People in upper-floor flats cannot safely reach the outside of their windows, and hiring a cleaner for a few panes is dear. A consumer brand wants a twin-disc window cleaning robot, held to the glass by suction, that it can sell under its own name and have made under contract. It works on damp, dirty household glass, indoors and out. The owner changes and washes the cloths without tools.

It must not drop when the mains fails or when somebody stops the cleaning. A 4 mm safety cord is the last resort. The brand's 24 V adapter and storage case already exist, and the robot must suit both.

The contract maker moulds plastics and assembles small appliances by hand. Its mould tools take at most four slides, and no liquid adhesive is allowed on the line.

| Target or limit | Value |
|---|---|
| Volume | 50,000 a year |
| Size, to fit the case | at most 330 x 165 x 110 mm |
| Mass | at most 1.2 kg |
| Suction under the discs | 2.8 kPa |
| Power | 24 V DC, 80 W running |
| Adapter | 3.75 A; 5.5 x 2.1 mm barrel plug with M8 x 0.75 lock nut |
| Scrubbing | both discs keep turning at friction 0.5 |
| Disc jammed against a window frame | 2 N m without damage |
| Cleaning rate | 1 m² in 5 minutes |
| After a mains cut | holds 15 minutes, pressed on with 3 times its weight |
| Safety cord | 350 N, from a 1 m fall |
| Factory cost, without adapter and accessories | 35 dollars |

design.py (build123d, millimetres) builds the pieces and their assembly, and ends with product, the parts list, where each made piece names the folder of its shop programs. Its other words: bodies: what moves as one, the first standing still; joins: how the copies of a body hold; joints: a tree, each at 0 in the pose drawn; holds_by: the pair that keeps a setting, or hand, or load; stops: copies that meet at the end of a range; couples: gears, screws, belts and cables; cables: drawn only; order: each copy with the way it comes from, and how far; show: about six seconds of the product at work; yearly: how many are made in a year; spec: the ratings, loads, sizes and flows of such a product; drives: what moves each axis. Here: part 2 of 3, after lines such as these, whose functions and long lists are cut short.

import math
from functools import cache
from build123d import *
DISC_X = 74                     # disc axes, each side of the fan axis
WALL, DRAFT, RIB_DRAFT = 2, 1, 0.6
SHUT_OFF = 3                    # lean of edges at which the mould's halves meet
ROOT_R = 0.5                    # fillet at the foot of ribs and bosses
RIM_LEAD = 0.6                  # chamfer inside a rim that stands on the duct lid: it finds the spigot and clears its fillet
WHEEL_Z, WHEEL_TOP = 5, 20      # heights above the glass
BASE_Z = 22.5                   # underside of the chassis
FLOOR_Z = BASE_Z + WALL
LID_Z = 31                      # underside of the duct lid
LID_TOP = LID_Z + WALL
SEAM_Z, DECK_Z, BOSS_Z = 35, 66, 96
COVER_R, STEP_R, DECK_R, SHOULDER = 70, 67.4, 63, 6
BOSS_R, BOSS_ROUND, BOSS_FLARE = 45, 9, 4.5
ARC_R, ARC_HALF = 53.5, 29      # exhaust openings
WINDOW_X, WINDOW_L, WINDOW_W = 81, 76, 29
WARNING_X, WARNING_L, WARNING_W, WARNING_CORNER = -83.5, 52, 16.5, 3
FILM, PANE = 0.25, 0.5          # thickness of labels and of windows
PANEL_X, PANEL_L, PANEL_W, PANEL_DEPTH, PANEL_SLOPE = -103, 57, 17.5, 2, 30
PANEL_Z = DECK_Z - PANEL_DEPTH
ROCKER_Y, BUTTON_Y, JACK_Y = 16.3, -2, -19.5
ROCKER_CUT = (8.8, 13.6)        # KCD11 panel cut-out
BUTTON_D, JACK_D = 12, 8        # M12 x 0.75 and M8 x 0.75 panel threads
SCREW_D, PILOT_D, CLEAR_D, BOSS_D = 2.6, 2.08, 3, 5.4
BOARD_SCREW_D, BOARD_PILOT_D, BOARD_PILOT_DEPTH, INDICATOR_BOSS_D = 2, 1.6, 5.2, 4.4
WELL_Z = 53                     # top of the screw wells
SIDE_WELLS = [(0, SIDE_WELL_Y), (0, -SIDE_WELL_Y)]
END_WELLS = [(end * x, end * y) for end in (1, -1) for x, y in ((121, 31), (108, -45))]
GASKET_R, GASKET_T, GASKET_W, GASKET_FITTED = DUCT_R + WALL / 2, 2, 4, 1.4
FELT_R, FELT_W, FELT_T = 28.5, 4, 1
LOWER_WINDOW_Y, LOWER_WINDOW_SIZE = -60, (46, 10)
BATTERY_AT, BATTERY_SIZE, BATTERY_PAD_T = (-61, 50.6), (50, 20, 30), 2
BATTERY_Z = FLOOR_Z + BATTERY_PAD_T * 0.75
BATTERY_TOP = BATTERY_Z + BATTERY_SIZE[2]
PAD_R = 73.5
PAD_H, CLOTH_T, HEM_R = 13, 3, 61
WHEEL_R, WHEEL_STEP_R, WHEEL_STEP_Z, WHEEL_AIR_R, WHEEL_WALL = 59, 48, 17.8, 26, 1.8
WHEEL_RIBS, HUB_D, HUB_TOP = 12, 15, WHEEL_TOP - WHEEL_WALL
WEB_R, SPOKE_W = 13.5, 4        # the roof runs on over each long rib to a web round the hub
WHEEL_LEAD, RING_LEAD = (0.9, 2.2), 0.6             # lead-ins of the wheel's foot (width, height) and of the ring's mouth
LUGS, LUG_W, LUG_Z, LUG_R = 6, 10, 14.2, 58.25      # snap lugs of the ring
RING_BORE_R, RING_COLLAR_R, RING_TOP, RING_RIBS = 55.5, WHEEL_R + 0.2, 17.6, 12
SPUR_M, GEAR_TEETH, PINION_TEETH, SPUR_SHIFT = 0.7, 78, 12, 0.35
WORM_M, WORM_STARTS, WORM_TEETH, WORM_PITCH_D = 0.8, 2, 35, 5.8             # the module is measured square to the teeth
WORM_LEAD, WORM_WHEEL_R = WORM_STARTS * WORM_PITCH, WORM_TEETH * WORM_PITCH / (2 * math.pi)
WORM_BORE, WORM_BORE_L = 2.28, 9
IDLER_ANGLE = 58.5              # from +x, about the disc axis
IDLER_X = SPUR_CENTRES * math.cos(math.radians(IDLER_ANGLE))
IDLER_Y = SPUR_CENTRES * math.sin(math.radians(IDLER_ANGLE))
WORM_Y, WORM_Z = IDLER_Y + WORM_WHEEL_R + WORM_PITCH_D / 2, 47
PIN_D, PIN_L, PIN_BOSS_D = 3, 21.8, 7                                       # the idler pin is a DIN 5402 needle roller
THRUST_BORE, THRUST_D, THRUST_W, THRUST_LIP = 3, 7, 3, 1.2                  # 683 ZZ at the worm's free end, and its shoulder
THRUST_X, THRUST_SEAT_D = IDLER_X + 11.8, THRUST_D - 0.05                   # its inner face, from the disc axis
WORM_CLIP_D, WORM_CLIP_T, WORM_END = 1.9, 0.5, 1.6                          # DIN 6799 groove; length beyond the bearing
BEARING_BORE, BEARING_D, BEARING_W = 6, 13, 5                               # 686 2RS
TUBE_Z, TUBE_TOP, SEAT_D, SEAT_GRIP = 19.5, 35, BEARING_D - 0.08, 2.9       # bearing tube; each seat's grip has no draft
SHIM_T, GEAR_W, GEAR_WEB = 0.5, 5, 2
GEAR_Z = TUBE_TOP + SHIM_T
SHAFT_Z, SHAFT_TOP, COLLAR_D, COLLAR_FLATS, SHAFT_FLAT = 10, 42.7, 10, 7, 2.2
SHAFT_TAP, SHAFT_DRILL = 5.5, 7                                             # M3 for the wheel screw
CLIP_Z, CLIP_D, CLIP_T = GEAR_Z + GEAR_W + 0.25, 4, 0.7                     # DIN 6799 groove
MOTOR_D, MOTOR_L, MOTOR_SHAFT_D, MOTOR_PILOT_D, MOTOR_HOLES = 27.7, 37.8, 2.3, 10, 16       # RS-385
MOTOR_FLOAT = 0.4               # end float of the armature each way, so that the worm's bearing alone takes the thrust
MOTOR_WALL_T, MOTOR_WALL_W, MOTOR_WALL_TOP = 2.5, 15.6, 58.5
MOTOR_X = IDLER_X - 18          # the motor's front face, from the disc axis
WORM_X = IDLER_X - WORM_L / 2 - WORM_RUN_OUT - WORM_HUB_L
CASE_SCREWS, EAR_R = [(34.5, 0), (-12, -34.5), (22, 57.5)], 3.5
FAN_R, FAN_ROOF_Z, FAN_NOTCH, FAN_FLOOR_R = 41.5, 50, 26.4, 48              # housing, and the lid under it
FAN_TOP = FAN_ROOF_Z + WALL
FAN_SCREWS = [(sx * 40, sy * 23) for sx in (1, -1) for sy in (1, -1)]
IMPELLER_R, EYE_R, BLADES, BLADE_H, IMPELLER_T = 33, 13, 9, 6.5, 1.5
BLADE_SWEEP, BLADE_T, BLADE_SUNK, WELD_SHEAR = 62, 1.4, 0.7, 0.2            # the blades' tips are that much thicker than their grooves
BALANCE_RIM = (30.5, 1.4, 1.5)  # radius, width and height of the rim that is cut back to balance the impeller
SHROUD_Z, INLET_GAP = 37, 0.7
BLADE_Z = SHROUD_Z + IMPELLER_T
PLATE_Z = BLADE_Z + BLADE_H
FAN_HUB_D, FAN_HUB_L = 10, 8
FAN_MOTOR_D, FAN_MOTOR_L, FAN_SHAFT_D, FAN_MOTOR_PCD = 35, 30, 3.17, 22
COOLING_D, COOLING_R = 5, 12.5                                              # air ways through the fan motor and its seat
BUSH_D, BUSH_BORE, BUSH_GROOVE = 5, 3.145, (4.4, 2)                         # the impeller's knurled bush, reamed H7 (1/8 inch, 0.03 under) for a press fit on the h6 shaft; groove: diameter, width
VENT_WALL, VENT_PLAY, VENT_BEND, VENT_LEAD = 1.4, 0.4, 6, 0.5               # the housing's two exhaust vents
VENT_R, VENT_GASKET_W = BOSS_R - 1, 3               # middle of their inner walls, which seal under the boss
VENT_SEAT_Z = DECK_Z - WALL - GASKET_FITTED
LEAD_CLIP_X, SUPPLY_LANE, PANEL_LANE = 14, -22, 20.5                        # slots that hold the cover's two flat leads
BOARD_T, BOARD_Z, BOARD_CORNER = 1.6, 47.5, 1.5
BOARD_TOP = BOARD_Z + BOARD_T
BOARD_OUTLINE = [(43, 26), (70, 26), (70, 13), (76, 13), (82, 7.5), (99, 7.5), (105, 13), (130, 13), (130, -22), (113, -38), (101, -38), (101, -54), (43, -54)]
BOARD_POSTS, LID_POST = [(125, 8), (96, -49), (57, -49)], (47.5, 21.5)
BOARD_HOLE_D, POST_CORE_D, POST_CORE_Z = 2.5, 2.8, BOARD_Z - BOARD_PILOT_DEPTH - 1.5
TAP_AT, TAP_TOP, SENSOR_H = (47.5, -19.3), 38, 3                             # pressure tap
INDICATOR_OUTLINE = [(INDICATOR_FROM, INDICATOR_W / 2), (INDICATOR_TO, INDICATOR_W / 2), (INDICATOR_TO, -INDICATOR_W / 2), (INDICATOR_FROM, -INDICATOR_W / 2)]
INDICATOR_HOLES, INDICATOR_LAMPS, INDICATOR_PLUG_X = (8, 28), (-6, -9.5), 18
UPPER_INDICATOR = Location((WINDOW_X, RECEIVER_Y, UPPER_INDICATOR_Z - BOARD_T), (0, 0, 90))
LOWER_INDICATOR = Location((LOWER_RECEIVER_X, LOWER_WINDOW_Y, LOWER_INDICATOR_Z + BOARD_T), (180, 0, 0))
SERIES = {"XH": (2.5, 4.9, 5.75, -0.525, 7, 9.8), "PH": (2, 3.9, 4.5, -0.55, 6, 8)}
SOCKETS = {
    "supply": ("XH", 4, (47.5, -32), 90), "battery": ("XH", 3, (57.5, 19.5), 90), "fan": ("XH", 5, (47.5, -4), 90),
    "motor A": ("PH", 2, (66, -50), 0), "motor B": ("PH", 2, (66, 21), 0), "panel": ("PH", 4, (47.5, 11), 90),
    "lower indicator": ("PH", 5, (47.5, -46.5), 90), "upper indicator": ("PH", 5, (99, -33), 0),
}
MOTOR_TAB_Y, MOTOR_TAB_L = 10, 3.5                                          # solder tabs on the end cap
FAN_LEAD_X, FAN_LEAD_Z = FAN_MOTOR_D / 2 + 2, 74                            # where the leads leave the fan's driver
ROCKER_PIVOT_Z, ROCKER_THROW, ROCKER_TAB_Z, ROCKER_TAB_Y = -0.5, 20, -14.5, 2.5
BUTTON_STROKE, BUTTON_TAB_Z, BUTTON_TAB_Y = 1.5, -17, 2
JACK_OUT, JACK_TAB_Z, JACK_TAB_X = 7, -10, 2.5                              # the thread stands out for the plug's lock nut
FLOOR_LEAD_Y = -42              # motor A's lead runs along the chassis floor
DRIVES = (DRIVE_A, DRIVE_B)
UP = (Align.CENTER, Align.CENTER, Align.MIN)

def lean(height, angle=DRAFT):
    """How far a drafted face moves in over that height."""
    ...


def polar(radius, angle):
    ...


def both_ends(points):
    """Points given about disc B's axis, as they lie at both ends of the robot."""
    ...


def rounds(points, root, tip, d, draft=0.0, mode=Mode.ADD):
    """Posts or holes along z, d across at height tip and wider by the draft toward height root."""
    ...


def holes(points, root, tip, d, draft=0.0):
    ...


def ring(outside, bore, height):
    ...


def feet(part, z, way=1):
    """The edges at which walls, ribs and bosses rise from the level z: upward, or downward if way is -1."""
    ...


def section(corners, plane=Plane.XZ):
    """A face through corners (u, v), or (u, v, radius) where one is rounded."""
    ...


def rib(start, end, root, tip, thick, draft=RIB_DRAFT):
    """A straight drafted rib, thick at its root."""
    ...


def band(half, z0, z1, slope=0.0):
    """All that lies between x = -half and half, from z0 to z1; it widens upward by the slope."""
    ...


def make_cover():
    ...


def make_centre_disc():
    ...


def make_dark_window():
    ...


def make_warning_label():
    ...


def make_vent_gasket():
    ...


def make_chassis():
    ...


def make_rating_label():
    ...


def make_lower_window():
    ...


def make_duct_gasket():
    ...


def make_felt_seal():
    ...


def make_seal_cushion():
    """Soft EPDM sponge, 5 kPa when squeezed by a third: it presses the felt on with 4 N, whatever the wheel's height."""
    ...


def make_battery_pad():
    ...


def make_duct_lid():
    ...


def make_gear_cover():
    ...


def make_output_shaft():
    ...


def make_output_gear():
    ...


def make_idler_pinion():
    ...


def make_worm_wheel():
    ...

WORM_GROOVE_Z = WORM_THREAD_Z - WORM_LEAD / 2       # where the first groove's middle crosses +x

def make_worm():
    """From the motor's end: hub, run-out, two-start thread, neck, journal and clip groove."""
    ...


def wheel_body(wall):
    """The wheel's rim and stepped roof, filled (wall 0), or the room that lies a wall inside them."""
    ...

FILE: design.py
def wheel_socket():
    with BuildPart() as socket:
        rounds([(0, 0)], HUB_TOP, SHAFT_Z, COLLAR_D + 0.2)
        add(band(COLLAR_FLATS / 2 + 0.06, SHAFT_Z, HUB_TOP), mode=Mode.INTERSECT)
        with BuildPart():
            rounds([(0, 0)], HUB_TOP, HUB_TOP - 0.4, COLLAR_D + 0.2, 45)
            add(band(COLLAR_FLATS / 2 + 0.06, HUB_TOP - 0.4, HUB_TOP, 45), mode=Mode.INTERSECT)
    return socket.part


def make_wheel():
    pocket = LUG_R - 0.15
    with BuildPart() as wheel:
        add(wheel_body(0))
        add(wheel_body(WHEEL_WALL), mode=Mode.SUBTRACT)
        # Air windows, between spokes whose flat backs carry the torque
        with BuildSketch(Plane.XY.offset(WHEEL_TOP)) as windows:
            Circle(WHEEL_AIR_R)
            Circle(WEB_R, mode=Mode.SUBTRACT)
            with PolarLocations(WHEEL_AIR_R / 2 + 1, WHEEL_RIBS):
                Rectangle(WHEEL_AIR_R, SPOKE_W, mode=Mode.SUBTRACT)
            fillet(windows.vertices(), 1.2)
        extrude(amount=-WHEEL_WALL - 0.5, mode=Mode.SUBTRACT)
        # Lead-in for the cloth ring
        revolve(section([(WHEEL_R - WHEEL_LEAD[0], WHEEL_Z), (WHEEL_R, WHEEL_Z), (WHEEL_R, WHEEL_Z + WHEEL_LEAD[1])]), Axis.Z, mode=Mode.SUBTRACT)
        # Long ribs carry the hub across the air opening; short ones stiffen the rim
        with BuildPart():
            for start, first in ((HUB_D / 2 - 1.5, 0), (WHEEL_STEP_R, 180 / WHEEL_RIBS)):
                with PolarLocations(0, WHEEL_RIBS, first):
                    add(rib((start, 0), (WHEEL_R, 0), HUB_TOP, WHEEL_Z, 1.35))
            add(wheel_body(WHEEL_WALL - 0.4), mode=Mode.INTERSECT)
        rounds([(0, 0)], HUB_TOP, WHEEL_Z, HUB_D - 0.5, DRAFT)
        add(wheel_socket(), mode=Mode.SUBTRACT)
        holes([(0, 0)], WHEEL_Z, SHAFT_Z - WALL, 9.5, DRAFT)
        holes([(0, 0)], WHEEL_Z, SHAFT_Z, 3.4)
        # Pockets that take the ring's lugs and drive it
        with BuildPart(mode=Mode.PRIVATE) as notch:
            revolve(section([(pocket, WHEEL_TOP), (pocket, LUG_Z), (pocket + 1.5, LUG_Z - 1.5), (pocket + 1.5, WHEEL_TOP)]), Axis.Z)
            with Locations((WHEEL_R, 0, WHEEL_Z)):
                Box(LUG_W, LUG_W + 0.5, WHEEL_TOP, align=UP, mode=Mode.INTERSECT)
        with PolarLocations(0, LUGS):
            add(notch.part, mode=Mode.SUBTRACT)
    return wheel.part


def ring_slot():
    """The slot under one lug, through which the mould forms its catch."""
    with BuildPart() as slot:
        revolve(section([(LUG_R - 0.7, CLOTH_T), (RING_COLLAR_R + 0.15, CLOTH_T), (RING_COLLAR_R, LUG_Z - RING_COLLAR_R + LUG_R), (LUG_R - 0.1, LUG_Z + 0.1)]), Axis.Z)
        add(rib((WHEEL_STEP_R, 0), (PAD_R, 0), CLOTH_T, RING_TOP, LUG_W + 2 * lean(LUG_Z + 0.2 - CLOTH_T, SHUT_OFF), SHUT_OFF), mode=Mode.INTERSECT)
    return slot.part


def make_cloth_ring():
    edge, middle, collar = PAD_R - CLOTH_T, PAD_H / 2, RING_COLLAR_R
    with BuildPart() as ring:
        revolve(section([(RING_BORE_R, CLOTH_T), (edge, CLOTH_T, 3.4), (edge, middle), (edge - 1.6, middle), (edge - 1.6, CLOTH_T + 1.6, 1.8), (collar + 1.4, CLOTH_T + 1.6, ROOT_R),
                         (collar + 1.25, RING_TOP), (collar + 0.15, RING_TOP), (collar, WHEEL_Z), (RING_BORE_R, WHEEL_Z)]), Axis.Z)
        with PolarLocations(0, RING_RIBS, 180 / RING_RIBS):
            add(rib((collar + 0.7, 0), (edge - 3.5, 0), CLOTH_T + 1.2, PAD_H - CLOTH_T, 1.2))
        # Six lugs, each on a tongue between two slits
        with BuildPart(mode=Mode.PRIVATE) as lug:
            revolve(section([(collar + 0.6, WHEEL_Z), (collar + 0.6, RING_TOP), (collar + 0.1, RING_TOP), (LUG_R, LUG_Z + 0.5), (LUG_R, WHEEL_Z)]), Axis.Z)
            with Locations((WHEEL_R, 0, 0)):
                Box(LUG_W, LUG_W, RING_TOP, align=UP, mode=Mode.INTERSECT)
        with PolarLocations(0, LUGS):
            add(lug.part)
            add(ring_slot(), mode=Mode.SUBTRACT)
            for side in (1, -1):
                add(rib((collar - 2, side * (LUG_W / 2 + 0.9)), (collar + 3, side * (LUG_W / 2 + 0.9)), RING_TOP, WHEEL_Z, 1.8, DRAFT), mode=Mode.SUBTRACT)
        # Collar and tongues flare at the mouth
        holes([(0, 0)], RING_TOP, RING_TOP - 1.5, 2 * (collar + 0.15 + RING_LEAD - 1.5), 45)
    return ring.part


def pad_body(wall):
    """The cloth's outside (wall 0), or the room inside it."""
    radius = PAD_H / 2 - 0.1 - wall
    with BuildPart() as body:
        revolve(section([(0, wall), (PAD_R - wall, wall, radius), (PAD_R - wall, PAD_H - wall, radius), (0, PAD_H - wall)]), Axis.Z)
    return body.part


def cloth_room(neck_top):
    """The room inside the cloth, and the opening that its hem leaves."""
    with BuildPart() as room:
        add(pad_body(CLOTH_T))
        revolve(section([(0, PAD_H / 2), (HEM_R + 4.5, PAD_H / 2), (HEM_R + 4.5, PAD_H - CLOTH_T), (HEM_R, PAD_H - CLOTH_T, 4), (HEM_R, neck_top), (0, neck_top)]), Axis.Z)
    return room.part


def make_cloth():
    with BuildPart() as cloth:
        add(pad_body(0))
        add(cloth_room(2 * PAD_H), mode=Mode.SUBTRACT)
    return cloth.part


# ================================================================ Fan

VENT_IN_R = VENT_R + VENT_WALL / 2 + 0.1 + lean(VENT_SEAT_Z - FAN_ROOF_Z, RIB_DRAFT)        # where the roof ends over each outlet


def fan_notches():
    """The two outlets that lead from the impeller's room into the vents."""
    with BuildPart() as notches:
        rounds([(0, 0)], LID_TOP, FAN_ROOF_Z, 2 * VENT_IN_R, SHUT_OFF)
        add(band(FAN_NOTCH, LID_TOP, FAN_ROOF_Z, -DRAFT), mode=Mode.INTERSECT)
    return notches.part


def vent_ring():
    """The vents' outer profile, turned all round."""
    outer, inner, step = ARC_R - VENT_PLAY, VENT_R - VENT_WALL / 2 - 0.1, BOSS_R + 0.4 + VENT_PLAY
    with BuildPart() as turned:
        revolve(section([(FAN_R - 1, LID_TOP), (outer + lean(DECK_Z - LID_TOP, RIB_DRAFT), LID_TOP, VENT_BEND), (outer, DECK_Z - VENT_LEAD), (outer - VENT_LEAD, DECK_Z),
                         (step, DECK_Z), (step - 0.1, VENT_SEAT_Z), (inner, VENT_SEAT_Z), (inner - lean(VENT_SEAT_Z - FAN_TOP, RIB_DRAFT), FAN_TOP, ROOT_R), (FAN_R - 1, FAN_TOP)]), Axis.Z)
    return turned.part


def vent_bodies():
    """The two vents, filled: closed shafts that turn the wet air up and out through the cover's arcs."""
    half = ARC_HALF - VENT_PLAY
    cheeks = [(half + lean(DECK_Z - LID_TOP, RIB_DRAFT), LID_TOP), (half, DECK_Z - VENT_LEAD), (half - VENT_LEAD, DECK_Z)]
    with BuildPart() as bodies:
        add(vent_ring())
        extrude(section([*cheeks, *[(-x, z) for x, z in reversed(cheeks)]]), COVER_R, both=True, mode=Mode.INTERSECT)
    return bodies.part


def vent_rooms():
    outer, low = ARC_R - VENT_PLAY - VENT_WALL, LID_TOP + VENT_WALL + 0.3
    down = lean(DECK_Z - low, RIB_DRAFT)
    with BuildPart() as rooms:
        revolve(section([(VENT_IN_R + lean(FAN_ROOF_Z - low, SHUT_OFF), low), (outer - down, low, VENT_BEND - WALL), (outer, DECK_Z),
                         (VENT_IN_R - lean(DECK_Z - FAN_ROOF_Z, RIB_DRAFT), DECK_Z), (VENT_IN_R, FAN_ROOF_Z)]), Axis.Z)
        add(band(ARC_HALF - VENT_PLAY - VENT_WALL - down, low, DECK_Z, RIB_DRAFT), mode=Mode.INTERSECT)
    return rooms.part


def fan_room():
    with BuildPart() as room:
        with BuildSketch(Plane.XY.offset(LID_TOP)):
            Circle(FAN_R - WALL)
        extrude(amount=FAN_ROOF_Z - LID_TOP, taper=DRAFT)
        rounds([(0, 0)], LID_TOP, LID_TOP + 1, 2 * (FAN_R - WALL + RIM_LEAD - 1), 45)
    return room.part


def make_fan_housing():
    with BuildPart() as housing:
        with BuildSketch(Plane.XY.offset(LID_TOP)):
            Circle(FAN_R)
        extrude(amount=FAN_TOP - LID_TOP, taper=DRAFT)
        add(vent_bodies())
        with BuildSketch(Plane.XY.offset(LID_TOP)):
            for x, y in FAN_SCREWS:
                with Locations((x * 0.9, y * 0.9)):
                    SlotCenterToCenter(math.hypot(x, y) * 0.2, 2 * EAR_R, rotation=math.degrees(math.atan2(y, x)))
        extrude(amount=WALL)
        add(fan_room(), mode=Mode.SUBTRACT)
        add(fan_notches(), mode=Mode.SUBTRACT)
        fillet([e for e in feet(housing.part, FAN_ROOF_Z, -1) if abs(e.center().X) > FAN_NOTCH + 1], ROOT_R)
        add(vent_rooms(), mode=Mode.SUBTRACT)
        # Slots that hold the two flat leads on edge, and a fin beside the battery's
        for x in (LEAD_CLIP_X, -LEAD_CLIP_X):
            for y in (lane + side * 1.35 for lane in (SUPPLY_LANE, PANEL_LANE) for side in (1, -1)):
                add(rib((x - 3, y), (x + 3, y), FAN_TOP - 0.2, FAN_TOP + 6, 1.4))
        add(rib((-5, PANEL_LANE + 8.5), (5, PANEL_LANE + 8.5), FAN_TOP - 0.2, FAN_TOP + 6, 1.4))
        holes(FAN_SCREWS, LID_TOP + WALL, LID_TOP, CLEAR_D)
        # Motor pilot and screw holes; through the cooling holes the impeller's back draws the chassis slots' air over the boards and through the motor
        with BuildSketch(Plane.XY.offset(FAN_ROOF_Z)):
            Circle(MOTOR_PILOT_D / 2 + 0.06)
            with PolarLocations(FAN_MOTOR_PCD / 2, 3):
                Circle(1.7)
            with PolarLocations(COOLING_R, 3, 60):
                Circle(COOLING_D / 2)
        extrude(amount=WALL, mode=Mode.SUBTRACT)
    return housing.part


def blade_outline(thick):
    """One blade, curved back from the eye; the impeller turns anticlockwise."""
    inner, outer = EYE_R + 1.5, IMPELLER_R - 1.5
    with BuildSketch() as outline:
        SlotArc(Edge.make_three_point_arc(polar(inner, 0), polar((inner + outer) / 2, -0.6 * BLADE_SWEEP), polar(outer, -BLADE_SWEEP)), thick)
    face = outline.face()
    return face if face.normal_at().Z > 0 else -face


def bush_body():
    """The bush's outside, about its middle; the groove keys it in the plastic."""
    r, half, (groove_d, groove_w) = BUSH_D / 2, FAN_HUB_L / 2, BUSH_GROOVE
    with BuildPart() as body:
        revolve(section([(0, -half), (r, -half), (r, -groove_w / 2), (groove_d / 2, -groove_w / 2), (groove_d / 2, groove_w / 2), (r, groove_w / 2), (r, half), (0, half)]), Axis.Z)
    return body.part


def make_impeller_bush():
    with BuildPart() as bush:
        add(bush_body())
        holes([(0, 0)], -FAN_HUB_L / 2, FAN_HUB_L / 2, BUSH_BORE)
        holes([(0, 0)], FAN_HUB_L / 2, FAN_HUB_L / 2 - 0.3, BUSH_BORE, 45)
    return bush.part


def make_impeller():
    """About the underside of its back plate."""
    with BuildPart(mode=Mode.PRIVATE) as blade:
        loft([Plane.XY.offset(-BLADE_H - BLADE_SUNK) * blade_outline(BLADE_T - 2 * lean(BLADE_H)), blade_outline(BLADE_T)], ruled=True)
    with BuildPart() as impeller:
        rounds([(0, 0)], 0, IMPELLER_T, 2 * IMPELLER_R)
        with PolarLocations(0, BLADES):
            add(blade.part)
        for end in (1, -1):
            rounds([(0, 0)], 0, end * FAN_HUB_L / 2, FAN_HUB_D, DRAFT)
        # Stock for balancing
        r, wide, high = BALANCE_RIM
        revolve(section([(r - wide / 2, IMPELLER_T), (r + wide / 2, IMPELLER_T), (r + wide / 2 - 0.1, IMPELLER_T + high), (r - wide / 2 + 0.1, IMPELLER_T + high)]), Axis.Z)
        # Roots of the blades, the hub and the rim
        fillet(feet(impeller.part, 0, -1), BLADE_T / 2)
        fillet(feet(impeller.part, IMPELLER_T), ROOT_R)
        add(bush_body(), mode=Mode.SUBTRACT)
    return impeller.part


def make_impeller_shroud():
    foot, outer = LID_TOP + INLET_GAP, EYE_R + IMPELLER_T
    with BuildPart() as shroud:
        revolve(section([(EYE_R, foot), (outer - 0.1, foot), (outer, SHROUD_Z, 0.5), (IMPELLER_R, SHROUD_Z), (IMPELLER_R, BLADE_Z), (EYE_R + 0.1, BLADE_Z, 0.6)]), Axis.Z)
        # Shear joint: the blades' tips melt their way into narrower grooves, which centre the shroud without play
        with BuildSketch(Plane.XY.offset(BLADE_Z)):
            with PolarLocations(0, BLADES):
                add(blade_outline(BLADE_T - 2 * lean(BLADE_H) - WELD_SHEAR))
        extrude(amount=-BLADE_SUNK, mode=Mode.SUBTRACT)
    return shroud.part


# ================================================================ Boards

def make_main_board():
    with BuildPart() as board:
        extrude(section([(x, y, BOARD_CORNER) for x, y in BOARD_OUTLINE], Plane.XY), BOARD_T)
        holes([*BOARD_POSTS, LID_POST], 0, BOARD_T, BOARD_HOLE_D)
    return board.part


def make_indicator_board():
    with BuildPart() as board:
        extrude(section([(x, y, BOARD_CORNER) for x, y in INDICATOR_OUTLINE], Plane.XY), BOARD_T)
        holes([(u, 0) for u in INDICATOR_HOLES], 0, BOARD_T, BOARD_HOLE_D)
    return board.part


# ================================================================ Bought parts

def screw(d, length, head_d, head_h, point):
    """A pan head screw with a cross recess; point is the length of its tapered tip."""
    tip = 0.25 if point > d / 2 else d / 2 - point
    with BuildPart() as part:
        revolve(section([(0, -length), (tip, -length), (d / 2, point - length), (d / 2, 0), (head_d / 2, 0), (head_d / 2, head_h, head_h / 2), (0, head_h)]), Axis.Z)
        with BuildSketch(Plane.XY.offset(head_h)):
            Rectangle(d, 0.25 * d)
            Rectangle(0.25 * d, d)
        extrude(amount=-0.6 * head_h, mode=Mode.SUBTRACT)
    return part.part


def thin_nut(flats, bore, height):
    with BuildPart() as nut:
        with BuildSketch():
            RegularPolygon(flats / 2, 6, major_radius=False)
        extrude(amount=height)
        revolve(section([(bore / 2, 0), (flats / 2, 0), (0.6 * flats, height / 3), (0.6 * flats, 2 * height / 3), (flats / 2, height), (bore / 2, height)]), Axis.Z, mode=Mode.INTERSECT)
    return nut.part


def make_idler_pin():
    with BuildPart() as pin:
        Cylinder(PIN_D / 2, PIN_L, align=UP)
        chamfer(pin.edges().filter_by(GeomType.CIRCLE), 0.3)
    return pin.part


def e_clip(groove, outside, thick):
    """It is open toward +x."""
    r = groove / 2
    with BuildPart() as clip:
        with BuildSketch():
            Circle(outside / 2)
            Circle(r, mode=Mode.SUBTRACT)
            Polygon((0.55 * r, 0.83 * r), (0.55 * r, -0.83 * r), (outside / 2, -r), (outside / 2, r), align=None, mode=Mode.SUBTRACT)
            with PolarLocations(r, 2, 120, 240):
                Circle(0.6 * r, mode=Mode.SUBTRACT)
        extrude(amount=thick)
    return clip.part


def make_drive_motor():
    """Can, magnets and end cap; the shaft points along +z from the front face."""
    r, pilot, bore = MOTOR_D / 2, MOTOR_PILOT_D / 2, MOTOR_SHAFT_D / 2 + 0.02
    with BuildPart() as motor:
        revolve(section([(bore, 2.4), (pilot - 0.4, 2.4), (pilot, 2), (pilot, 0), (r, 0, 1.2), (r, -MOTOR_L, 0.6), (pilot, -MOTOR_L), (pilot, -MOTOR_L - 2, 0.8), (bore, -MOTOR_L - 2),
                         (bore, 3 - MOTOR_L), (9.5, 3 - MOTOR_L), (9.5, -4.5), (bore, -4.5)]), Axis.Z)
        holes([(MOTOR_HOLES / 2, 0), (-MOTOR_HOLES / 2, 0)], 0, -3.5, 2.5)
        with Locations((0, MOTOR_TAB_Y, -MOTOR_L - MOTOR_TAB_L), (0, -MOTOR_TAB_Y, -MOTOR_L - MOTOR_TAB_L)):
            Box(2.5, 0.4, MOTOR_TAB_L, align=UP)
    return motor.part


def make_drive_armature():
    with BuildPart() as armature:
        rounds([(0, 0)], -MOTOR_L - 2.5, WORM_X - MOTOR_X + WORM_BORE_L - 1, MOTOR_SHAFT_D)
        rounds([(0, 0)], -27, -6, 18.2)                 # wound stack
        rounds([(0, 0)], -6, -4.5 - MOTOR_FLOAT, 5)     # spacer
        rounds([(0, 0)], 3 + MOTOR_FLOAT - MOTOR_L, -27, 7)     # commutator
    return armature.part


def make_fan_motor():
    """Stator, bearings and driver in their can; the shaft points along +z from the front face."""
    r, pilot, bore = FAN_MOTOR_D / 2, MOTOR_PILOT_D / 2, FAN_SHAFT_D / 2 + 0.02
    with BuildPart() as motor:
        revolve(section([(bore, WALL), (pilot - 0.4, WALL), (pilot, WALL - 0.4), (pilot, 0), (r, 0, 1), (r, -FAN_MOTOR_L, 2), (bore, -FAN_MOTOR_L),
                         (bore, -22), (8, -22), (8, -5), (bore, -5)]), Axis.Z)
        holes([polar(FAN_MOTOR_PCD / 2, a) for a in (0, 120, 240)], 0, -5, 3)
        holes([polar(COOLING_R, a) for a in (60, 180, 300)], 0, -FAN_MOTOR_L, COOLING_D)
        with Locations((FAN_LEAD_X - 2, 0, FAN_TOP - FAN_LEAD_Z)):
            Box(4, 9, 4)
    return motor.part


def make_fan_rotor():
    """The shaft stands out of the can's back, where an anvil takes the force of pressing the impeller on."""
    with BuildPart() as rotor:
        rounds([(0, 0)], -FAN_MOTOR_L - 1.5, FAN_TOP - PLATE_Z + FAN_HUB_L / 2, FAN_SHAFT_D)
        rounds([(0, 0)], -21.9, -5.1, 15)               # magnet ring
    return rotor.part


def make_battery():
    with BuildPart() as battery:
        Box(*BATTERY_SIZE, align=UP)
        fillet(battery.edges(), 1.5)
    return battery.part


def make_rocker_case():
    w, long = ROCKER_CUT[0] - 0.2, ROCKER_CUT[1] - 0.2
    with BuildPart() as case:
        Box(10.5, 15, 1.5, align=UP)
        chamfer(case.edges().group_by(Axis.Z)[-1], 0.4)
        with Locations((0, 0, -10)):
            Box(w, long, 10, align=UP)
        for side in (1, -1):            # snap wings
            wing = [(long / 2 - 0.2, -7), (long / 2, -7), (long / 2 + 0.5, -WALL - 0.5), (long / 2 + 0.5, -WALL), (long / 2 - 0.2, -WALL)]
            extrude(section([(side * y, z) for y, z in wing], Plane.YZ), 2, both=True)
        with Locations((0, ROCKER_TAB_Y, ROCKER_TAB_Z - 1), (0, -ROCKER_TAB_Y, ROCKER_TAB_Z - 1)):
            Box(3.7, 0.5, -ROCKER_TAB_Z - 9, align=UP)
        with Locations((0, 0, -3.9)):
            Box(7.2, 11.6, 6, align=UP, mode=Mode.SUBTRACT)
        with Locations((0, 0, ROCKER_PIVOT_Z)):
            Cylinder(0.85, w - 0.4, rotation=(0, 90, 0), mode=Mode.SUBTRACT)
    return case.part


def make_rocker():
    """The paddle, level, about its pivot."""
    with BuildPart() as paddle:
        extrude(section([(-5, -2.5), (5, -2.5), (5.2, 0.5), (4.6, 3.8, 0.4), (0, 3, 12), (-4.6, 3.8, 0.4), (-5.2, 0.5)], Plane.YZ), 3.45, both=True)
        Cylinder(0.8, ROCKER_CUT[0] - 0.7, rotation=(0, 90, 0))
    return paddle.part


def make_button_case():
    r = BUTTON_D / 2
    with BuildPart() as case:
        revolve(section([(0, -14), (5, -14), (5, -9), (r, -9), (r, 0), (7, 0), (7, 0.6), (5.2, 1.6), (4.3, 1.6), (4.3, -2), (5, -2), (5, -3 - BUTTON_STROKE), (0, -3 - BUTTON_STROKE)]), Axis.Z)
        with Locations((0, BUTTON_TAB_Y, BUTTON_TAB_Z - 1), (0, -BUTTON_TAB_Y, BUTTON_TAB_Z - 1)):
            Box(2, 0.4, -BUTTON_TAB_Z - 13, align=UP)
    return case.part


def make_button():
    with BuildPart() as plunger:
        revolve(section([(0, -3), (4.9, -3), (4.9, -2), (4.25, -2), (4.25, 2, 0.6), (0, 2.2)]), Axis.Z)
    return plunger.part


def make_jack():
    """Threaded socket for a 5.5 x 2.1 barrel plug."""
    r = JACK_D / 2
    with BuildPart() as jack:
        revolve(section([(0, -5.5), (4.3, -5.5), (4.3, -WALL - 1.2), (5.25, -WALL - 1.2), (5.25, -WALL), (r, -WALL), (r, JACK_OUT - 0.4), (r - 0.4, JACK_OUT), (2.85, JACK_OUT),
                         (2.85, JACK_OUT - 9.5), (1, JACK_OUT - 9.5), (1, JACK_OUT - 1.2, 0.8), (0, JACK_OUT - 1.2)]), Axis.Z)
        with Locations((JACK_TAB_X, 0, JACK_TAB_Z - 0.5), (-JACK_TAB_X, 0, JACK_TAB_Z - 0.5)):
            Box(0.6, 3, -JACK_TAB_Z - 5, align=UP)
    return jack.part


def make_pressure_sensor():
    """It hangs under the board, port down."""
    with BuildPart() as sensor:
        with Locations((0, 0, -SENSOR_H)):
            Box(7, 7, SENSOR_H, align=UP)
        with Locations((0, 0, -0.3)), GridLocations(2.54, 0, 3, 1):
            Box(0.6, 10.6, 0.3, align=UP)
        rounds([(0, 0)], -SENSOR_H, -SENSOR_H - 5.5, 3.2)
        holes([(0, 0)], -SENSOR_H + 1, -SENSOR_H - 5.5, 1.2)
    return sensor.part


def header_size(series, ways):
    pitch, ends, width, offset, high, mated = SERIES[series]
    return (ways - 1) * pitch + ends, width, -offset, high, mated


@cache
def header(series, ways):
    """A shrouded JST header about the middle of its pin row, with the slot that keys its plug."""
    long, width, y, high, _ = header_size(series, ways)
    with BuildPart() as part:
        with Locations((0, -y, 0)):
            Box(long, width, high, align=UP)
        with Locations((0, -y, 1.5)):
            Box(long - 1.4, width - 1.4, high, align=UP, mode=Mode.SUBTRACT)
        with Locations((0, width / 2 - y, 2.5)):
            Box(long - 4, 2, high, align=UP, mode=Mode.SUBTRACT)
    return part.part


@cache
def plug(series, ways):
    """Its plug, as mated."""
    long, width, y, high, mated = header_size(series, ways)
    with BuildPart() as part:
        with Locations((0, -y, 1.5)):
            Box(long - 1.4 + 0.04, width - 1.4, mated - 1.5, align=UP)         # grips by friction
        with Locations((0, width / 2 - y - 0.7, 3)):
            Box(long - 4.2, 1.2, mated - 3, align=UP)
        with Locations((0, -y, mated - 0.8)):
            Box(long - 0.2, width - 1.4, 0.8, align=UP)
    return part.part


# ================================================================ Places

def at(x=0.0, y=0.0, z=0.0, turn=0.0):
    return Location((x, y, z), (0, 0, turn))


def from_below(x, y, z):
    return Location((x, y, z), (180, 0, 0))


def along_motor(x, z=WORM_Z, x_dir=(0, 0, 1)):
    return Plane((x, WORM_Y, z), x_dir, (1, 0, 0)).location


def socket(name):
    _, _, (x, y), turn = SOCKETS[name]
    return at(x, y, BOARD_TOP, turn)


# A tooth of the output gear points at a gap of the pinion; the worm's groove takes the nearest tooth of its wheel.
IDLER_TURN = IDLER_ANGLE + 180 - 180 / PINION_TEETH
TOOTH_OFF = math.remainder(IDLER_TURN - 90, 360 / WORM_TEETH)
TOOTH_Z = IDLER_X - WORM_X - math.radians(TOOTH_OFF) * WORM_WHEEL_R
WORM_TURN = 360 * (WORM_GROOVE_Z - TOOTH_Z) / WORM_LEAD
SHAFTS = [drive * at(turn=IDLER_ANGLE) for drive in DRIVES]
MOTOR_SCREW_SEATS = [along_motor(MOTOR_X + MOTOR_WALL_T - side * lean(MOTOR_HOLES / 2, 0.5) + 0.01, WORM_Z + side * MOTOR_HOLES / 2) for side in (1, -1)]
INDICATORS = (UPPER_INDICATOR, LOWER_INDICATOR)
SIDE_ENTRY = Plane((INDICATOR_PLUG_X, -0.5, -1.7), (1, 0, 0), (0, -1, 0)).location       # the header lies on the indicator board's back


# ================================================================ Wiring

def wire(points, colour, d=1.2):
    """A lead along a run of straight lines, bent at each corner to a little over three diameters."""
    points = [Vector(p) for p in points]
    ways = [(b - a).normalized() for a, b in zip(points, points[1:])]
    stations, radius = [(points[0], ways[0])], 3.25 * d
    for corner, a, b in zip(points[1:], ways, ways[1:]):
        half = math.radians(a.get_angle(b)) / 2
        if half > 0.01:
            run = radius * math.tan(half)
            middle = corner + (b - a).normalized() * (radius / math.cos(half) - radius)
            stations += [(corner - a * run, a), *([(middle, (a + b).normalized())] if half > 0.5 else []), (corner + b * run, b)]
    stations.append((points[-1], ways[-1]))
    kept = [s for s, after in zip(stations, stations[1:]) if (after[0] - s[0]).length > 0.4] + stations[-1:]
    return {"d": d, "finish": f"{colour} plastic", "through": [["body", [round(v, 2) for v in p], [round(v, 3) for v in way]] for p, way in kept]}


def entries(place, series, ways):
    """Where the wires enter a plug, in the order of its pins."""
    pitch, mated = SERIES[series][0], SERIES[series][5]
    return [(place * at((k - (ways - 1) / 2) * pitch, 0, mated)).position for k in range(ways)]


def into(name, d=1.2):
    """For each pin of a main board plug: the corner above it, and its entry."""
    return [[p + Vector(0, 0, 3.25 * d), p] for p in entries(socket(name), *SOCKETS[name][:2])]


def flat_lead(starts, route, ends, colours):
    """A bonded flat cable that stands on edge along the route, its lowest core first, and is split at both ends."""
    return [wire([(x, y, route[0][2] + 1.2 * k) for x, y in start] + [(x, y, z + 1.2 * k) for x, y, z in route] + end, colour)
            for k, (start, end, colour) in enumerate(zip(starts, ends, colours))]

def leads():
    roof, runs = FAN_TOP + 1, []
    # The cover's two flat leads are clipped to the fan housing. Each has a fold of 100 mm in the bay behind the controls,
    # so that the cover stands on its edge beside the chassis while their plugs are pushed in or pulled.
    east, west = -50, -90
    # Jack to the supply plug, two cores a pole
    z = PANEL_Z + JACK_TAB_Z + 0.3
    tabs = [[(PANEL_X + dx, JACK_Y + 1), (PANEL_X + dx, -12)] for dx in (3.3, 1.7, -1.7, -3.3)]
    route = [(east, -12, z), (east, -3, z), (west, -3, z), (west, 6, z), (east + 7, 6, z), (-27, SUPPLY_LANE, roof), (LEAD_CLIP_X + 5, SUPPLY_LANE, roof)]
    ends = [[(30 + 0.6 * k, SUPPLY_LANE - 1 + 0.6 * k, end[0].Z), (41, end[0].Y, end[0].Z), *end] for k, end in enumerate(into("supply"))]
    runs += flat_lead(tabs, route, ends, ("red", "red", "black", "black"))
    # Button and rocker to the panel plug
    z = PANEL_Z + BUTTON_TAB_Z
    tabs = [[(PANEL_X + dx, y + s * dy), (west - 4, y + s * dy)] for dx, y, dy in ((1, BUTTON_Y, BUTTON_TAB_Y), (1.85, ROCKER_Y, ROCKER_TAB_Y)) for s in (-1, 1)]
    route = [(west - 4, 33, z), (east, 33, z), (east, 24, z), (west, 24, z), (west, 15, z), (east + 3, 15, roof), (-27, PANEL_LANE, roof), (LEAD_CLIP_X + 5, PANEL_LANE, roof)]
    ends = [[(38, end[0].Y, end[0].Z), *end] for end in into("panel")]
    runs += flat_lead(tabs, route, ends, ("yellow", "black", "white", "black"))
    # Battery: plus, thermistor, minus
    for k, end in enumerate(into("battery")):
        x, y, lane, top = BATTERY_AT[0] + 19 + 1.3 * k, BATTERY_AT[1] - BATTERY_SIZE[1] / 2, PANEL_LANE + 3.6 + 1.3 * k, end[0]
        runs.append(wire([(x, y, roof), (x, lane, roof), (LEAD_CLIP_X + 5, lane, roof), (48, top.Y, top.Z), *end], ("red", "white", "black")[k]))
    # Fan: supply, ground, speed command, tacho, enable
    for k, end in enumerate(into("fan")):
        y, top = 1.4 * (k - 2), end[0]
        runs.append(wire([(FAN_LEAD_X, y, FAN_LEAD_Z), (24, y, FAN_LEAD_Z), (38, top.Y, top.Z), *end], ("red", "black", "blue", "yellow", "white")[k]))
    # Drive motors
    x = DISC_X + MOTOR_X - MOTOR_L - MOTOR_TAB_L + 1.5
    for side, colour, a, b in zip((-1, 1), ("red", "black"), into("motor A"), into("motor B")):
        y, floor, lane, edge = WORM_Y + side * MOTOR_TAB_Y, FLOOR_Z + 0.8, FLOOR_LEAD_Y + 0.7 * side, a[0].Y - 8.5
        over = WORM_Z + MOTOR_D / 2 + 1
        runs.append(wire([(x, y, WORM_Z + 1.25), (x, y, over), (b[0].X, y, over), (b[0].X, b[0].Y, over), b[1]], colour))
        y = WORM_Y - side * MOTOR_TAB_Y
        runs.append(wire([(-x, -y, WORM_Z - 1.25), (-x, -y, WORM_Z - 4), (-x, -y - 2, LID_TOP + 4), (-x, -y - 2, floor), (-20, lane, floor), (a[0].X, lane, floor), (a[0].X, edge, floor), (a[0].X, edge, a[0].Z), *a], colour))
    # Indicator boards: 3.3 V, ground, receiver, red lamp, blue lamp
    colours = ("orange", "black", "green", "red", "blue")
    for k, (start, (_, end), colour) in enumerate(zip(entries(UPPER_INDICATOR * SIDE_ENTRY, "PH", 5), into("upper indicator", 1), colours)):
        # The upper one's lead lies in a loop, so that the cover can be lifted far enough to unplug it
        east, out, west, back = (first + 1.2 * k for first in (93.5, 21.5, 66.2, -46))
        z, over = start.Z, start.Z + 6.6
        runs.append(wire([start, (east, start.Y, z), (east, -out, z), (west, -out, z), (west, back, z), (end.X, back, z), (end.X, back, over), (end.X, end.Y, over), end], colour, 1))
    for start, end, colour in zip(entries(LOWER_INDICATOR * SIDE_ENTRY, "PH", 5), into("lower indicator", 1), colours):
        top = end[0]
        runs.append(wire([start, (start.X, -47, start.Z), (start.X, -47, 39), (38.5, top.Y, 54), (38.5, top.Y, top.Z), *end], colour, 1))
    return runs


# ================================================================ Assembly

if __name__ == "__main__":
    cover_screw, board_screw = screw(SCREW_D, 10, 4.9, 2.16, 2.08), screw(BOARD_SCREW_D, 6, 3.8, 1.66, 1.6)
    m3_screw, m25_screw = screw(3, 6, 5.6, 2.4, 0.36), screw(2.5, 5, 5, 2.1, 0.3)
    inner_ring, outer_ring = ring(8.2, BEARING_BORE, BEARING_W), ring(BEARING_D, 8.2, BEARING_W)
    small_inner_ring, small_outer_ring = ring(4.3, THRUST_BORE, THRUST_W), ring(THRUST_D, 4.6, THRUST_W)
    gear_cover, shaft, gear, pinion, helical_wheel, worm = make_gear_cover(), make_output_shaft(), make_output_gear(), make_idler_pinion(), make_worm_wheel(), make_worm()
    wheel, cloth_ring, cloth, felt, cushion = make_wheel(), make_cloth_ring(), make_cloth(), make_felt_seal(), make_seal_cushion()
    motor, armature, pin, indicator = make_drive_motor(), make_drive_armature(), make_idler_pin(), make_indicator_board()
    clip, worm_clip, vent_gasket, battery_pad = e_clip(CLIP_D, 9, CLIP_T), e_clip(WORM_CLIP_D, 4.5, WORM_CLIP_T), make_vent_gasket(), make_battery_pad()
    idlers = [drive * at(IDLER_X, IDLER_Y, WORM_Z, IDLER_TURN) for drive in DRIVES]
    shim, washer = ring(8, BEARING_BORE + 0.1, SHIM_T), ring(7, 3.2, 0.5)
    bearing_seats = [drive * at(z=z) for drive in DRIVES for z in (TUBE_Z, TUBE_TOP - BEARING_W)]
    motor_sockets = [socket("motor A"), socket("motor B")]
    indicator_sockets = [socket("upper indicator"), socket("lower indicator")]
    assembly = Compound(children=[
        at() * make_chassis(),  # Chassis-1
        at() * make_cover(),  # Cover-1
        at(z=BOSS_Z) * make_centre_disc(),  # Centre disc-1
        at(WINDOW_X, 0, DECK_Z - PANE) * make_dark_window(),  # Dark window-1
        at(WARNING_X, 0, DECK_Z - FILM) * make_warning_label(),  # Warning label-1
        *[at(z=DECK_Z - WALL - GASKET_T, turn=turn) * vent_gasket for turn in (0, 180)],  # Vent gasket
        at(z=BASE_Z) * make_rating_label(),  # Rating label-1
        at(0, LOWER_WINDOW_Y, BASE_Z) * make_lower_window(),  # Lower window-1
        at(z=LID_Z - GASKET_T) * make_duct_gasket(),  # Duct gasket-1
        at() * make_duct_lid(),  # Duct lid-1
        *[drive * gear_cover for drive in DRIVES],  # Gear cover
        *[place * outer_ring for place in bearing_seats],  # Bearing outer ring
        *[place * inner_ring for place in bearing_seats],  # Bearing inner ring
        *[place * shaft for place in SHAFTS],  # Output shaft
        *[place * at(z=TUBE_TOP) * shim for place in SHAFTS],  # Shim
        *[place * at(z=GEAR_Z) * gear for place in SHAFTS],  # Output gear
        *[place * at(z=CLIP_Z) * clip for place in SHAFTS],  # E-clip
        *[drive * at(IDLER_X, IDLER_Y, LID_Z + 1) * pin for drive in DRIVES],  # Idler pin
        *[place * pinion for place in idlers],  # Idler pinion
        *[place * helical_wheel for place in idlers],  # Worm wheel
        *[drive * along_motor(WORM_X, x_dir=(0, -1, 0)) * at(turn=WORM_TURN) * worm for drive in DRIVES],  # Worm
        *[drive * along_motor(THRUST_X) * small_outer_ring for drive in DRIVES],  # Worm bearing outer ring
        *[drive * along_motor(THRUST_X) * small_inner_ring for drive in DRIVES],  # Worm bearing inner ring
        *[drive * along_motor(THRUST_X + THRUST_W, x_dir=(0, 0, -1)) * worm_clip for drive in DRIVES],  # Worm clip
        *[drive * along_motor(MOTOR_X) * motor for drive in DRIVES],  # Drive motor
        *[drive * along_motor(MOTOR_X) * armature for drive in DRIVES],  # Drive motor armature
        *[drive * seat * m25_screw for drive in DRIVES for seat in MOTOR_SCREW_SEATS],  # Drive motor screw
        *[drive * at(z=WHEEL_TOP + FELT_T) * cushion for drive in DRIVES],  # Seal cushion
        *[drive * at(z=WHEEL_TOP) * felt for drive in DRIVES],  # Felt seal
        *[place * wheel for place in SHAFTS],  # Wheel
        *[place * at(z=SHAFT_Z - WALL - 0.5) * washer for place in SHAFTS],  # Wheel washer
        *[place * from_below(0, 0, SHAFT_Z - WALL - 0.5) * m3_screw for place in SHAFTS],  # Wheel screw
        *[place * cloth_ring for place in SHAFTS],  # Cloth ring
        *[place * cloth for place in SHAFTS],  # Cloth
        at() * make_fan_housing(),  # Fan housing-1
        from_below(0, 0, FAN_TOP) * make_fan_motor(),  # Fan motor-1
        from_below(0, 0, FAN_TOP) * make_fan_rotor(),  # Fan motor rotor-1
        *[from_below(*polar(FAN_MOTOR_PCD / 2, a), FAN_ROOF_Z) * m3_screw for a in (0, 120, 240)],  # Fan motor screw
        at(z=PLATE_Z) * make_impeller_bush(),  # Impeller bush-1
        at(z=PLATE_Z) * make_impeller(),  # Impeller-1
        at() * make_impeller_shroud(),  # Impeller shroud-1
        *[at(x, y, LID_TOP + WALL) * cover_screw for x, y in both_ends(CASE_SCREWS) + FAN_SCREWS],  # Lid screw
        *[from_below(x, y, WELL_Z - WALL) * cover_screw for x, y in END_WELLS + SIDE_WELLS],  # Cover screw
        at(*BATTERY_AT, BATTERY_Z) * make_battery(),  # Battery-1
        *[at(*BATTERY_AT, z) * battery_pad for z in (FLOOR_Z, BATTERY_TOP)],  # Battery pad
        at(z=BOARD_Z) * make_main_board(),  # Main board-1
        *[place * indicator for place in INDICATORS],  # Indicator board
        *[at(x, y, BOARD_TOP) * board_screw for x, y in [*BOARD_POSTS, LID_POST]],  # Board screw
        *[place * from_below(u, 0, 0) * board_screw for place in INDICATORS for u in INDICATOR_HOLES],  # Indicator screw
        at(*TAP_AT, BOARD_Z) * make_pressure_sensor(),  # Pressure sensor-1
        at(*TAP_AT, LID_TOP + ROOT_R) * ring(5, 3, BOARD_Z - SENSOR_H - LID_TOP - ROOT_R - 0.5),  # Pressure tube-1
        at(PANEL_X, ROCKER_Y, PANEL_Z) * make_rocker_case(),  # Rocker switch-1
        Location((PANEL_X, ROCKER_Y, PANEL_Z + ROCKER_PIVOT_Z), (ROCKER_THROW / 2, 0, 0)) * make_rocker(),  # Rocker paddle-1
        at(PANEL_X, BUTTON_Y, PANEL_Z) * make_button_case(),  # Start button-1
        at(PANEL_X, BUTTON_Y, PANEL_Z) * make_button(),  # Start button plunger-1
        at(PANEL_X, BUTTON_Y, PANEL_Z - WALL - 2) * thin_nut(14, BUTTON_D, 2),  # Button nut-1
        at(PANEL_X, JACK_Y, PANEL_Z) * make_jack(),  # Power jack-1
        at(PANEL_X, JACK_Y, PANEL_Z) * thin_nut(11, JACK_D, 2),  # Jack nut-1
        socket("supply") * header("XH", 4),  # Supply header-1
        socket("supply") * plug("XH", 4),  # Supply plug-1
        socket("battery") * header("XH", 3),  # Battery header-1
        socket("battery") * plug("XH", 3),  # Battery plug-1
        socket("fan") * header("XH", 5),  # Fan header-1
        socket("fan") * plug("XH", 5),  # Fan plug-1
        socket("panel") * header("PH", 4),  # Panel header-1
        socket("panel") * plug("PH", 4),  # Panel plug-1
        *[place * header("PH", 2) for place in motor_sockets],  # Motor header
        *[place * plug("PH", 2) for place in motor_sockets],  # Motor plug
        *[place * header("PH", 5) for place in indicator_sockets],  # Indicator header
        *[place * SIDE_ENTRY * header("PH", 5) for place in INDICATORS],  # Side header
        *[place * plug("PH", 5) for place in indicator_sockets + [p * SIDE_ENTRY for p in INDICATORS]],  # Indicator plug
    ])


# ================================================================ Product

def copies(name, count):
    return [f"{name}-{k + 1}" for k in range(count)]


def made(folder, material, finish):
    return {"folder": folder, "material": material, "finish": finish}


def bought(name, finish, material, grams, **more):
    return {"bought": name, "finish": finish, "material": material, "grams": grams, **more}


def thread(male, d, pitch, z0, z1, x=0.0, y=0.0):
    return {"male": male, "d": d, "pitch": pitch, "from": [x, y, z0], "to": [x, y, z1]}


def put(names, way, travel, **more):
    return {"put": names if isinstance(names, list) else [names], "from": list(way), "travel": travel, **more}


ABOVE, BELOW = (0, 0, 1), (0, 0, -1)
ENDS = ((1, "A", -1), (2, "B", 1))      # copy number, letter, side of the robot
DRIVE_MOTOR = "RS-385 brushed DC motor 24 V 12.5 W, 8000 rpm, 0.015 N m, 0.8 mm end float, with suppression capacitors"
FAN_MOTOR = "brushless DC motor 3530 with speed-regulating driver, 12 to 24 V 45 W, 21000 rpm, 0.02 N m, wound for 1650 rpm a volt, ball bearings, through shaft, vented can"
ROCKER = "KCD11 rocker switch 15 x 10.5, 3 A 250 V, snap-in"
BUTTON = "metal push button 12 mm, momentary, spring return, 2 A 36 V"
CONNECTORS = {"Supply": "XH 4", "Battery": "XH 3", "Fan": "XH 5", "Panel": "PH 4", "Motor": "PH 2", "Indicator": "PH 5"}
BOARD_HEADERS = ["Supply header-1", "Battery header-1", "Fan header-1", "Panel header-1", *copies("Motor header", 2), *copies("Indicator header", 2)]
BOARD_PLUGS = [name.replace("header", "plug") for name in BOARD_HEADERS]
COVER_PLUGS = ["Supply plug-1", "Panel plug-1", "Indicator plug-1"]
IDLER_RATIO = -GEAR_TEETH / PINION_TEETH


def drive_steps(n, side):
    """One disc drive goes into the duct lid; the worm is wound into mesh last, and on into its bearing."""
    lower, upper = ([f"Bearing outer ring-{k}", f"Bearing inner ring-{k}"] for k in (2 * n - 1, 2 * n))
    clip_way = (*polar(-side, IDLER_ANGLE), 0)
    return [
        # The lower bearing is pressed down to the shoulder by its inner ring, while the shaft stands on an anvil
        {"group": f"shaft {n}", "steps": [{"put": [f"Output shaft-{n}"]}, put(lower, ABOVE, 26)]},
        # A sleeve over the collar presses it into the tube by its outer ring. The upper one is pressed by both rings, with the anvil under shaft and tube
        put(f"@shaft {n}", BELOW, 26), put(upper, ABOVE, 15),
        put([f"Worm bearing outer ring-{n}", f"Worm bearing inner ring-{n}"], (side, 0, 0), 8),
        put(f"Idler pin-{n}", ABOVE, 8), put(f"Shim-{n}", ABOVE, 10), put(f"Output gear-{n}", ABOVE, 10), put(f"E-clip-{n}", clip_way, 8),
        # The worm wheel comes out of its mould with the pinion in it
        {"group": f"idler {n}", "steps": [{"put": [f"Idler pinion-{n}"]}, put(f"Worm wheel-{n}", ABOVE, 8)]},
        put(f"@idler {n}", ABOVE, 25),
        # The worm is pressed on against an anvil under the shaft's tail, to a gauge that leaves the armature in the middle of its float
        {"group": f"motor {n}", "steps": [{"put": [f"Drive motor-{n}", f"Drive motor armature-{n}"]}, put(f"Worm-{n}", (side, 0, 0), 16)]},
        # Only the worm and armature turn as the motor slides in
        put(f"@motor {n}", (-side, 0, 0), 7 * WORM_LEAD, lead=WORM_LEAD, at=[side * (DISC_X + MOTOR_X), side * WORM_Y, WORM_Z]),
        put([f"Drive motor screw-{2 * n - 1}", f"Drive motor screw-{2 * n}"], (side, 0, 0), 42), put(f"Worm clip-{n}", ABOVE, 10),
    ]


def indicator_steps(n, outward):
    way = BELOW if n == 1 else ABOVE
    return [
        {"group": f"indicator {n}", "steps": [{"put": [f"Indicator board-{n}"]}, put(f"Side header-{n}", way, 8), put(f"Indicator plug-{n + 2}", outward, 8)]},
        put(f"@indicator {n}", way, 35), put([f"Indicator screw-{2 * n - 1}", f"Indicator screw-{2 * n}"], way, 35),
    ]


def disc_steps(n):
    return [
        put(f"Seal cushion-{n}", BELOW, 15), put(f"Felt seal-{n}", BELOW, 15), put(f"Wheel-{n}", BELOW, 15), put(f"Wheel washer-{n}", BELOW, 8), put(f"Wheel screw-{n}", BELOW, 12),
        {"group": f"pad {n}", "steps": [{"put": [f"Cloth ring-{n}"]}, {"put": [f"Cloth-{n}"], "in_place": "opened"}]},
        put(f"@pad {n}", BELOW, 16),
    ]


product = {
    "name": "Twin-disc window cleaning robot",
    "yearly": 50000,
    "pieces": {
        "Chassis": made("chassis", "ABS", "black plastic"),
        "Cover": made("cover", "ABS", "#f4f4f6 plastic"),
        "Centre disc": made("centre_disc", "PC", "black plastic"),
        "Dark window": made("dark_window", "PC", "#0a0a0c plastic"),        # smoked: it passes infrared and the lamps' light
        "Warning label": made("warning_label", "PC", "black plastic"),
        "Vent gasket": made("vent_gasket", "foam", "dark grey foam"),
        "Rating label": made("rating_label", "PET", "#b9b9bb plastic"),
        "Lower window": made("lower_window", "PC", "#6b5647 plastic"),
        "Duct gasket": made("duct_gasket", "foam", "dark grey foam"),
        "Duct lid": made("duct_lid", "PA6-GF30", "black plastic"),        # it bears the warm motors and sets both meshes
        "Gear cover": made("gear_cover", "ABS", "black plastic"),
        "Output shaft": {**made("output_shaft", "stainless steel 303", "stainless steel"), "threads": [thread(False, 3, 0.5, SHAFT_Z, SHAFT_Z + SHAFT_TAP)]},
        "Output gear": made("output_gear", "sintered steel", "steel"),
        "Idler pinion": made("idler_pinion", "sintered steel", "steel"),        # hardened; its pores are filled with oil, so it is its own bush (1 MPa at 0.07 m/s on the pin)
        "Worm wheel": made("worm_wheel", "acetal (POM)", "white plastic"),      # runs in grease
        "Worm": made("worm", "brass C360", "brass"),
        "Seal cushion": made("seal_cushion", "foam", "black foam"),
        "Felt seal": made("felt_seal", "felt", "dark grey felt"),
        "Wheel": made("wheel", "ABS", "black plastic"),
        "Cloth ring": made("cloth_ring", "PP", "black plastic"),
        "Cloth": made("cloth", "fabric", "#b8b8ba fabric"),
        "Fan housing": made("fan_housing", "ABS", "black plastic"),
        "Impeller bush": made("impeller_bush", "brass C360", "brass"),
        "Impeller": made("impeller", "PA6-GF30", "black plastic"),
        "Impeller shroud": made("impeller_shroud", "PA6-GF30", "black plastic"),
        "Battery pad": made("battery_pad", "foam", "dark grey foam"),
        "Main board": made("main_board", "FR4", "green plastic"),       # both kinds of board are lacquered against damp, sockets masked
        "Indicator board": made("indicator_board", "FR4", "green plastic"),
        "Bearing outer ring": {"bought": "BEARING 686"},        # 2RS: the lips seal the duct
        "Bearing inner ring": {"bought": "BEARING 686"},
        "Worm bearing outer ring": {"bought": "BEARING 683"},
        "Worm bearing inner ring": {"bought": "BEARING 683"},
        "Worm clip": {"bought": f"DIN6799 {WORM_CLIP_D}"},
        "Shim": bought("shim washer 6 x 8 x 0.5", "steel", "stainless steel 304", 0.1),
        "E-clip": {"bought": "DIN6799 4"},
        "Idler pin": bought(f"needle roller DIN 5402-3 NRB {PIN_D} x {PIN_L}, hardened 60 HRC and ground", "steel", "bearing steel 100Cr6", 1.2),
        "Drive motor": bought(DRIVE_MOTOR, "zinc steel", "steel", 46, threads=[thread(False, 2.5, 0.45, 0, -3.5, s * MOTOR_HOLES / 2) for s in (1, -1)]),
        "Drive motor armature": bought(DRIVE_MOTOR, "steel", "steel", 26),
        "Drive motor screw": {"bought": "ISO7045 M2.5x5"},      # every screw that goes into metal has a nylon locking patch (liquid locks craze ABS)
        "Wheel washer": {"bought": "ISO7089 M3"},
        "Wheel screw": {"bought": "ISO7045 M3x6"},
        "Fan motor": bought(FAN_MOTOR, "zinc steel", "steel", 72, threads=[thread(False, 3, 0.5, 0, -5, *polar(FAN_MOTOR_PCD / 2, a)) for a in (0, 120, 240)]),
        "Fan motor rotor": bought(FAN_MOTOR, "steel", "steel", 23),
        "Fan motor screw": {"bought": "ISO7045 M3x6"},
        "Lid screw": {"bought": "TAPPING 2.6x10"},
        "Cover screw": {"bought": "TAPPING 2.6x10"},
        "Board screw": {"bought": "TAPPING 2x6"},
        "Indicator screw": {"bought": "TAPPING 2x6"},
        "Battery": bought("lithium-polymer battery 4S 14.8 V 0.7 Ah with protection, balancer and thermistor, 50 x 20 x 30", "blue plastic", "PVC", 52),
        "Pressure sensor": bought("XGZP6859D pressure sensor, 0 to -10 kPa, 3.3 V", "black plastic", "PPS-GF40", 0.5),
        "Pressure tube": bought("silicone tube 3 x 5", "white silicone", "silicone", 0.2),
        "Rocker switch": bought(ROCKER, "black plastic", "PA6", 1.6),
        "Rocker paddle": bought(ROCKER, "black plastic", "PA6", 0.4),
        "Start button": bought(BUTTON, "chrome", "brass", 6, threads=[thread(True, BUTTON_D, 0.75, 0, -9)]),
        "Start button plunger": bought(BUTTON, "stainless steel", "brass", 1.5),
        "Button nut": bought("panel nut M12 x 0.75, 14 across flats", "nickel", "brass", 1, threads=[thread(False, BUTTON_D, 0.75, 0, 2)]),
        "Power jack": bought("threaded DC jack 5.5 x 2.1, 24 V 5 A", "nickel", "brass", 4, threads=[thread(True, JACK_D, 0.75, JACK_OUT, -WALL)]),
        "Jack nut": bought("panel nut M8 x 0.75, 11 across flats", "nickel", "brass", 0.9, threads=[thread(False, JACK_D, 0.75, 0, 2)]),
        **{f"{use} header": bought(f"JST {kind}-pin header, {3 if 'XH' in kind else 2} A a pin", "white plastic", "PA6", 0.4) for use, kind in CONNECTORS.items()},
        **{f"{use} plug": bought(f"JST {kind}-pin keyed plug with crimp contacts", "#efe9d8 plastic", "PA6", 0.4) for use, kind in CONNECTORS.items()},
        "Side header": bought("JST PH 5-pin side-entry header, 2 A a pin", "white plastic", "PA6", 0.4),
    },
    "bodies": {
        **{f"disc {end}": [f"{name}-{n}" for name in ("Output shaft", "Shim", "Output gear", "E-clip", "Wheel", "Wheel washer", "Wheel screw", "Cloth ring", "Cloth")]
           + [f"Bearing inner ring-{2 * n - 1}", f"Bearing inner ring-{2 * n}"] for n, end, _ in ENDS},
        "body": ["Chassis-1", "Cover-1", "Centre disc-1", "Dark window-1", "Warning label-1", "Rating label-1", "Lower window-1", "Duct gasket-1", "Duct lid-1", "Fan housing-1", "Fan motor-1",
                 "Battery-1", "Main board-1", "Pressure sensor-1", "Pressure tube-1", "Rocker switch-1", "Start button-1", "Button nut-1", "Power jack-1", "Jack nut-1",
                 *BOARD_HEADERS, *BOARD_PLUGS, "Indicator plug-3", "Indicator plug-4",
                 *[c for name in ("Vent gasket", "Gear cover", "Idler pin", "Worm bearing outer ring", "Drive motor", "Seal cushion", "Felt seal", "Battery pad", "Indicator board", "Side header") for c in copies(name, 2)],
                 *[c for name in ("Bearing outer ring", "Drive motor screw", "Board screw", "Indicator screw") for c in copies(name, 4)],
                 *copies("Fan motor screw", 3), *copies("Lid screw", 10), *copies("Cover screw", 6)],
        **{f"idler {end}": [f"Idler pinion-{n}", f"Worm wheel-{n}"] for n, end, _ in ENDS},
        **{f"worm {end}": [f"Worm-{n}", f"Drive motor armature-{n}", f"Worm bearing inner ring-{n}", f"Worm clip-{n}"] for n, end, _ in ENDS},
        "fan": ["Fan motor rotor-1", "Impeller bush-1", "Impeller-1", "Impeller shroud-1"],
        "rocker": ["Rocker paddle-1"],
        "button": ["Start button plunger-1"],
    },
    "joins": [
        *[[name, "Cover-1", "glue"] for name in ("Centre disc-1", "Dark window-1", "Warning label-1", *copies("Vent gasket", 2))],
        *[[name, "Chassis-1", "glue"] for name in ("Rating label-1", "Lower window-1", *copies("Seal cushion", 2), "Battery pad-1")],
        *[[f"Felt seal-{n}", f"Seal cushion-{n}", "glue"] for n in (1, 2)],
        ["Duct gasket-1", "Duct lid-1", "glue"], ["Battery-1", "Battery pad-1", "glue"], ["Battery pad-2", "Battery-1", "glue"],
        ["Rocker switch-1", "Cover-1", "snap"],
        *[[name, "Duct lid-1", "press"] for name in (*copies("Bearing outer ring", 4), *copies("Worm bearing outer ring", 2), *copies("Idler pin", 2), "Pressure tube-1")],
        *[[f"Idler pin-{n}", f"Gear cover-{n}", "press"] for n in (1, 2)],
        ["Pressure tube-1", "Pressure sensor-1", "press"],
        # The inner rings are a light push fit on the h6 shaft, shut in by its shoulder and the clip
        *[[f"Bearing inner ring-{k}", f"Output shaft-{n}", "press"] for n in (1, 2) for k in (2 * n - 1, 2 * n)],
        *[[f"Worm bearing inner ring-{n}", f"Worm-{n}", "press"] for n in (1, 2)],
        *[[f"Worm-{n}", f"Drive motor armature-{n}", "press"] for n in (1, 2)],
        *[[f"Worm wheel-{n}", f"Idler pinion-{n}", "overmould"] for n in (1, 2)],
        *[[f"Cloth ring-{n}", f"Wheel-{n}", "snap"] for n in (1, 2)],
        ["Impeller-1", "Impeller bush-1", "overmould"], ["Impeller bush-1", "Fan motor rotor-1", "press"], ["Impeller shroud-1", "Impeller-1", "weld"],
        *[[name, "Main board-1", "solder"] for name in (*BOARD_HEADERS, "Pressure sensor-1")],
        *[[f"Side header-{n}", f"Indicator board-{n}", "solder"] for n in (1, 2)],
        # Plugs hold by their friction lock and pull out by hand
        *[[a, b, "press"] for a, b in zip([*BOARD_PLUGS, "Indicator plug-3", "Indicator plug-4"], [*BOARD_HEADERS, *copies("Side header", 2)])],
    ],
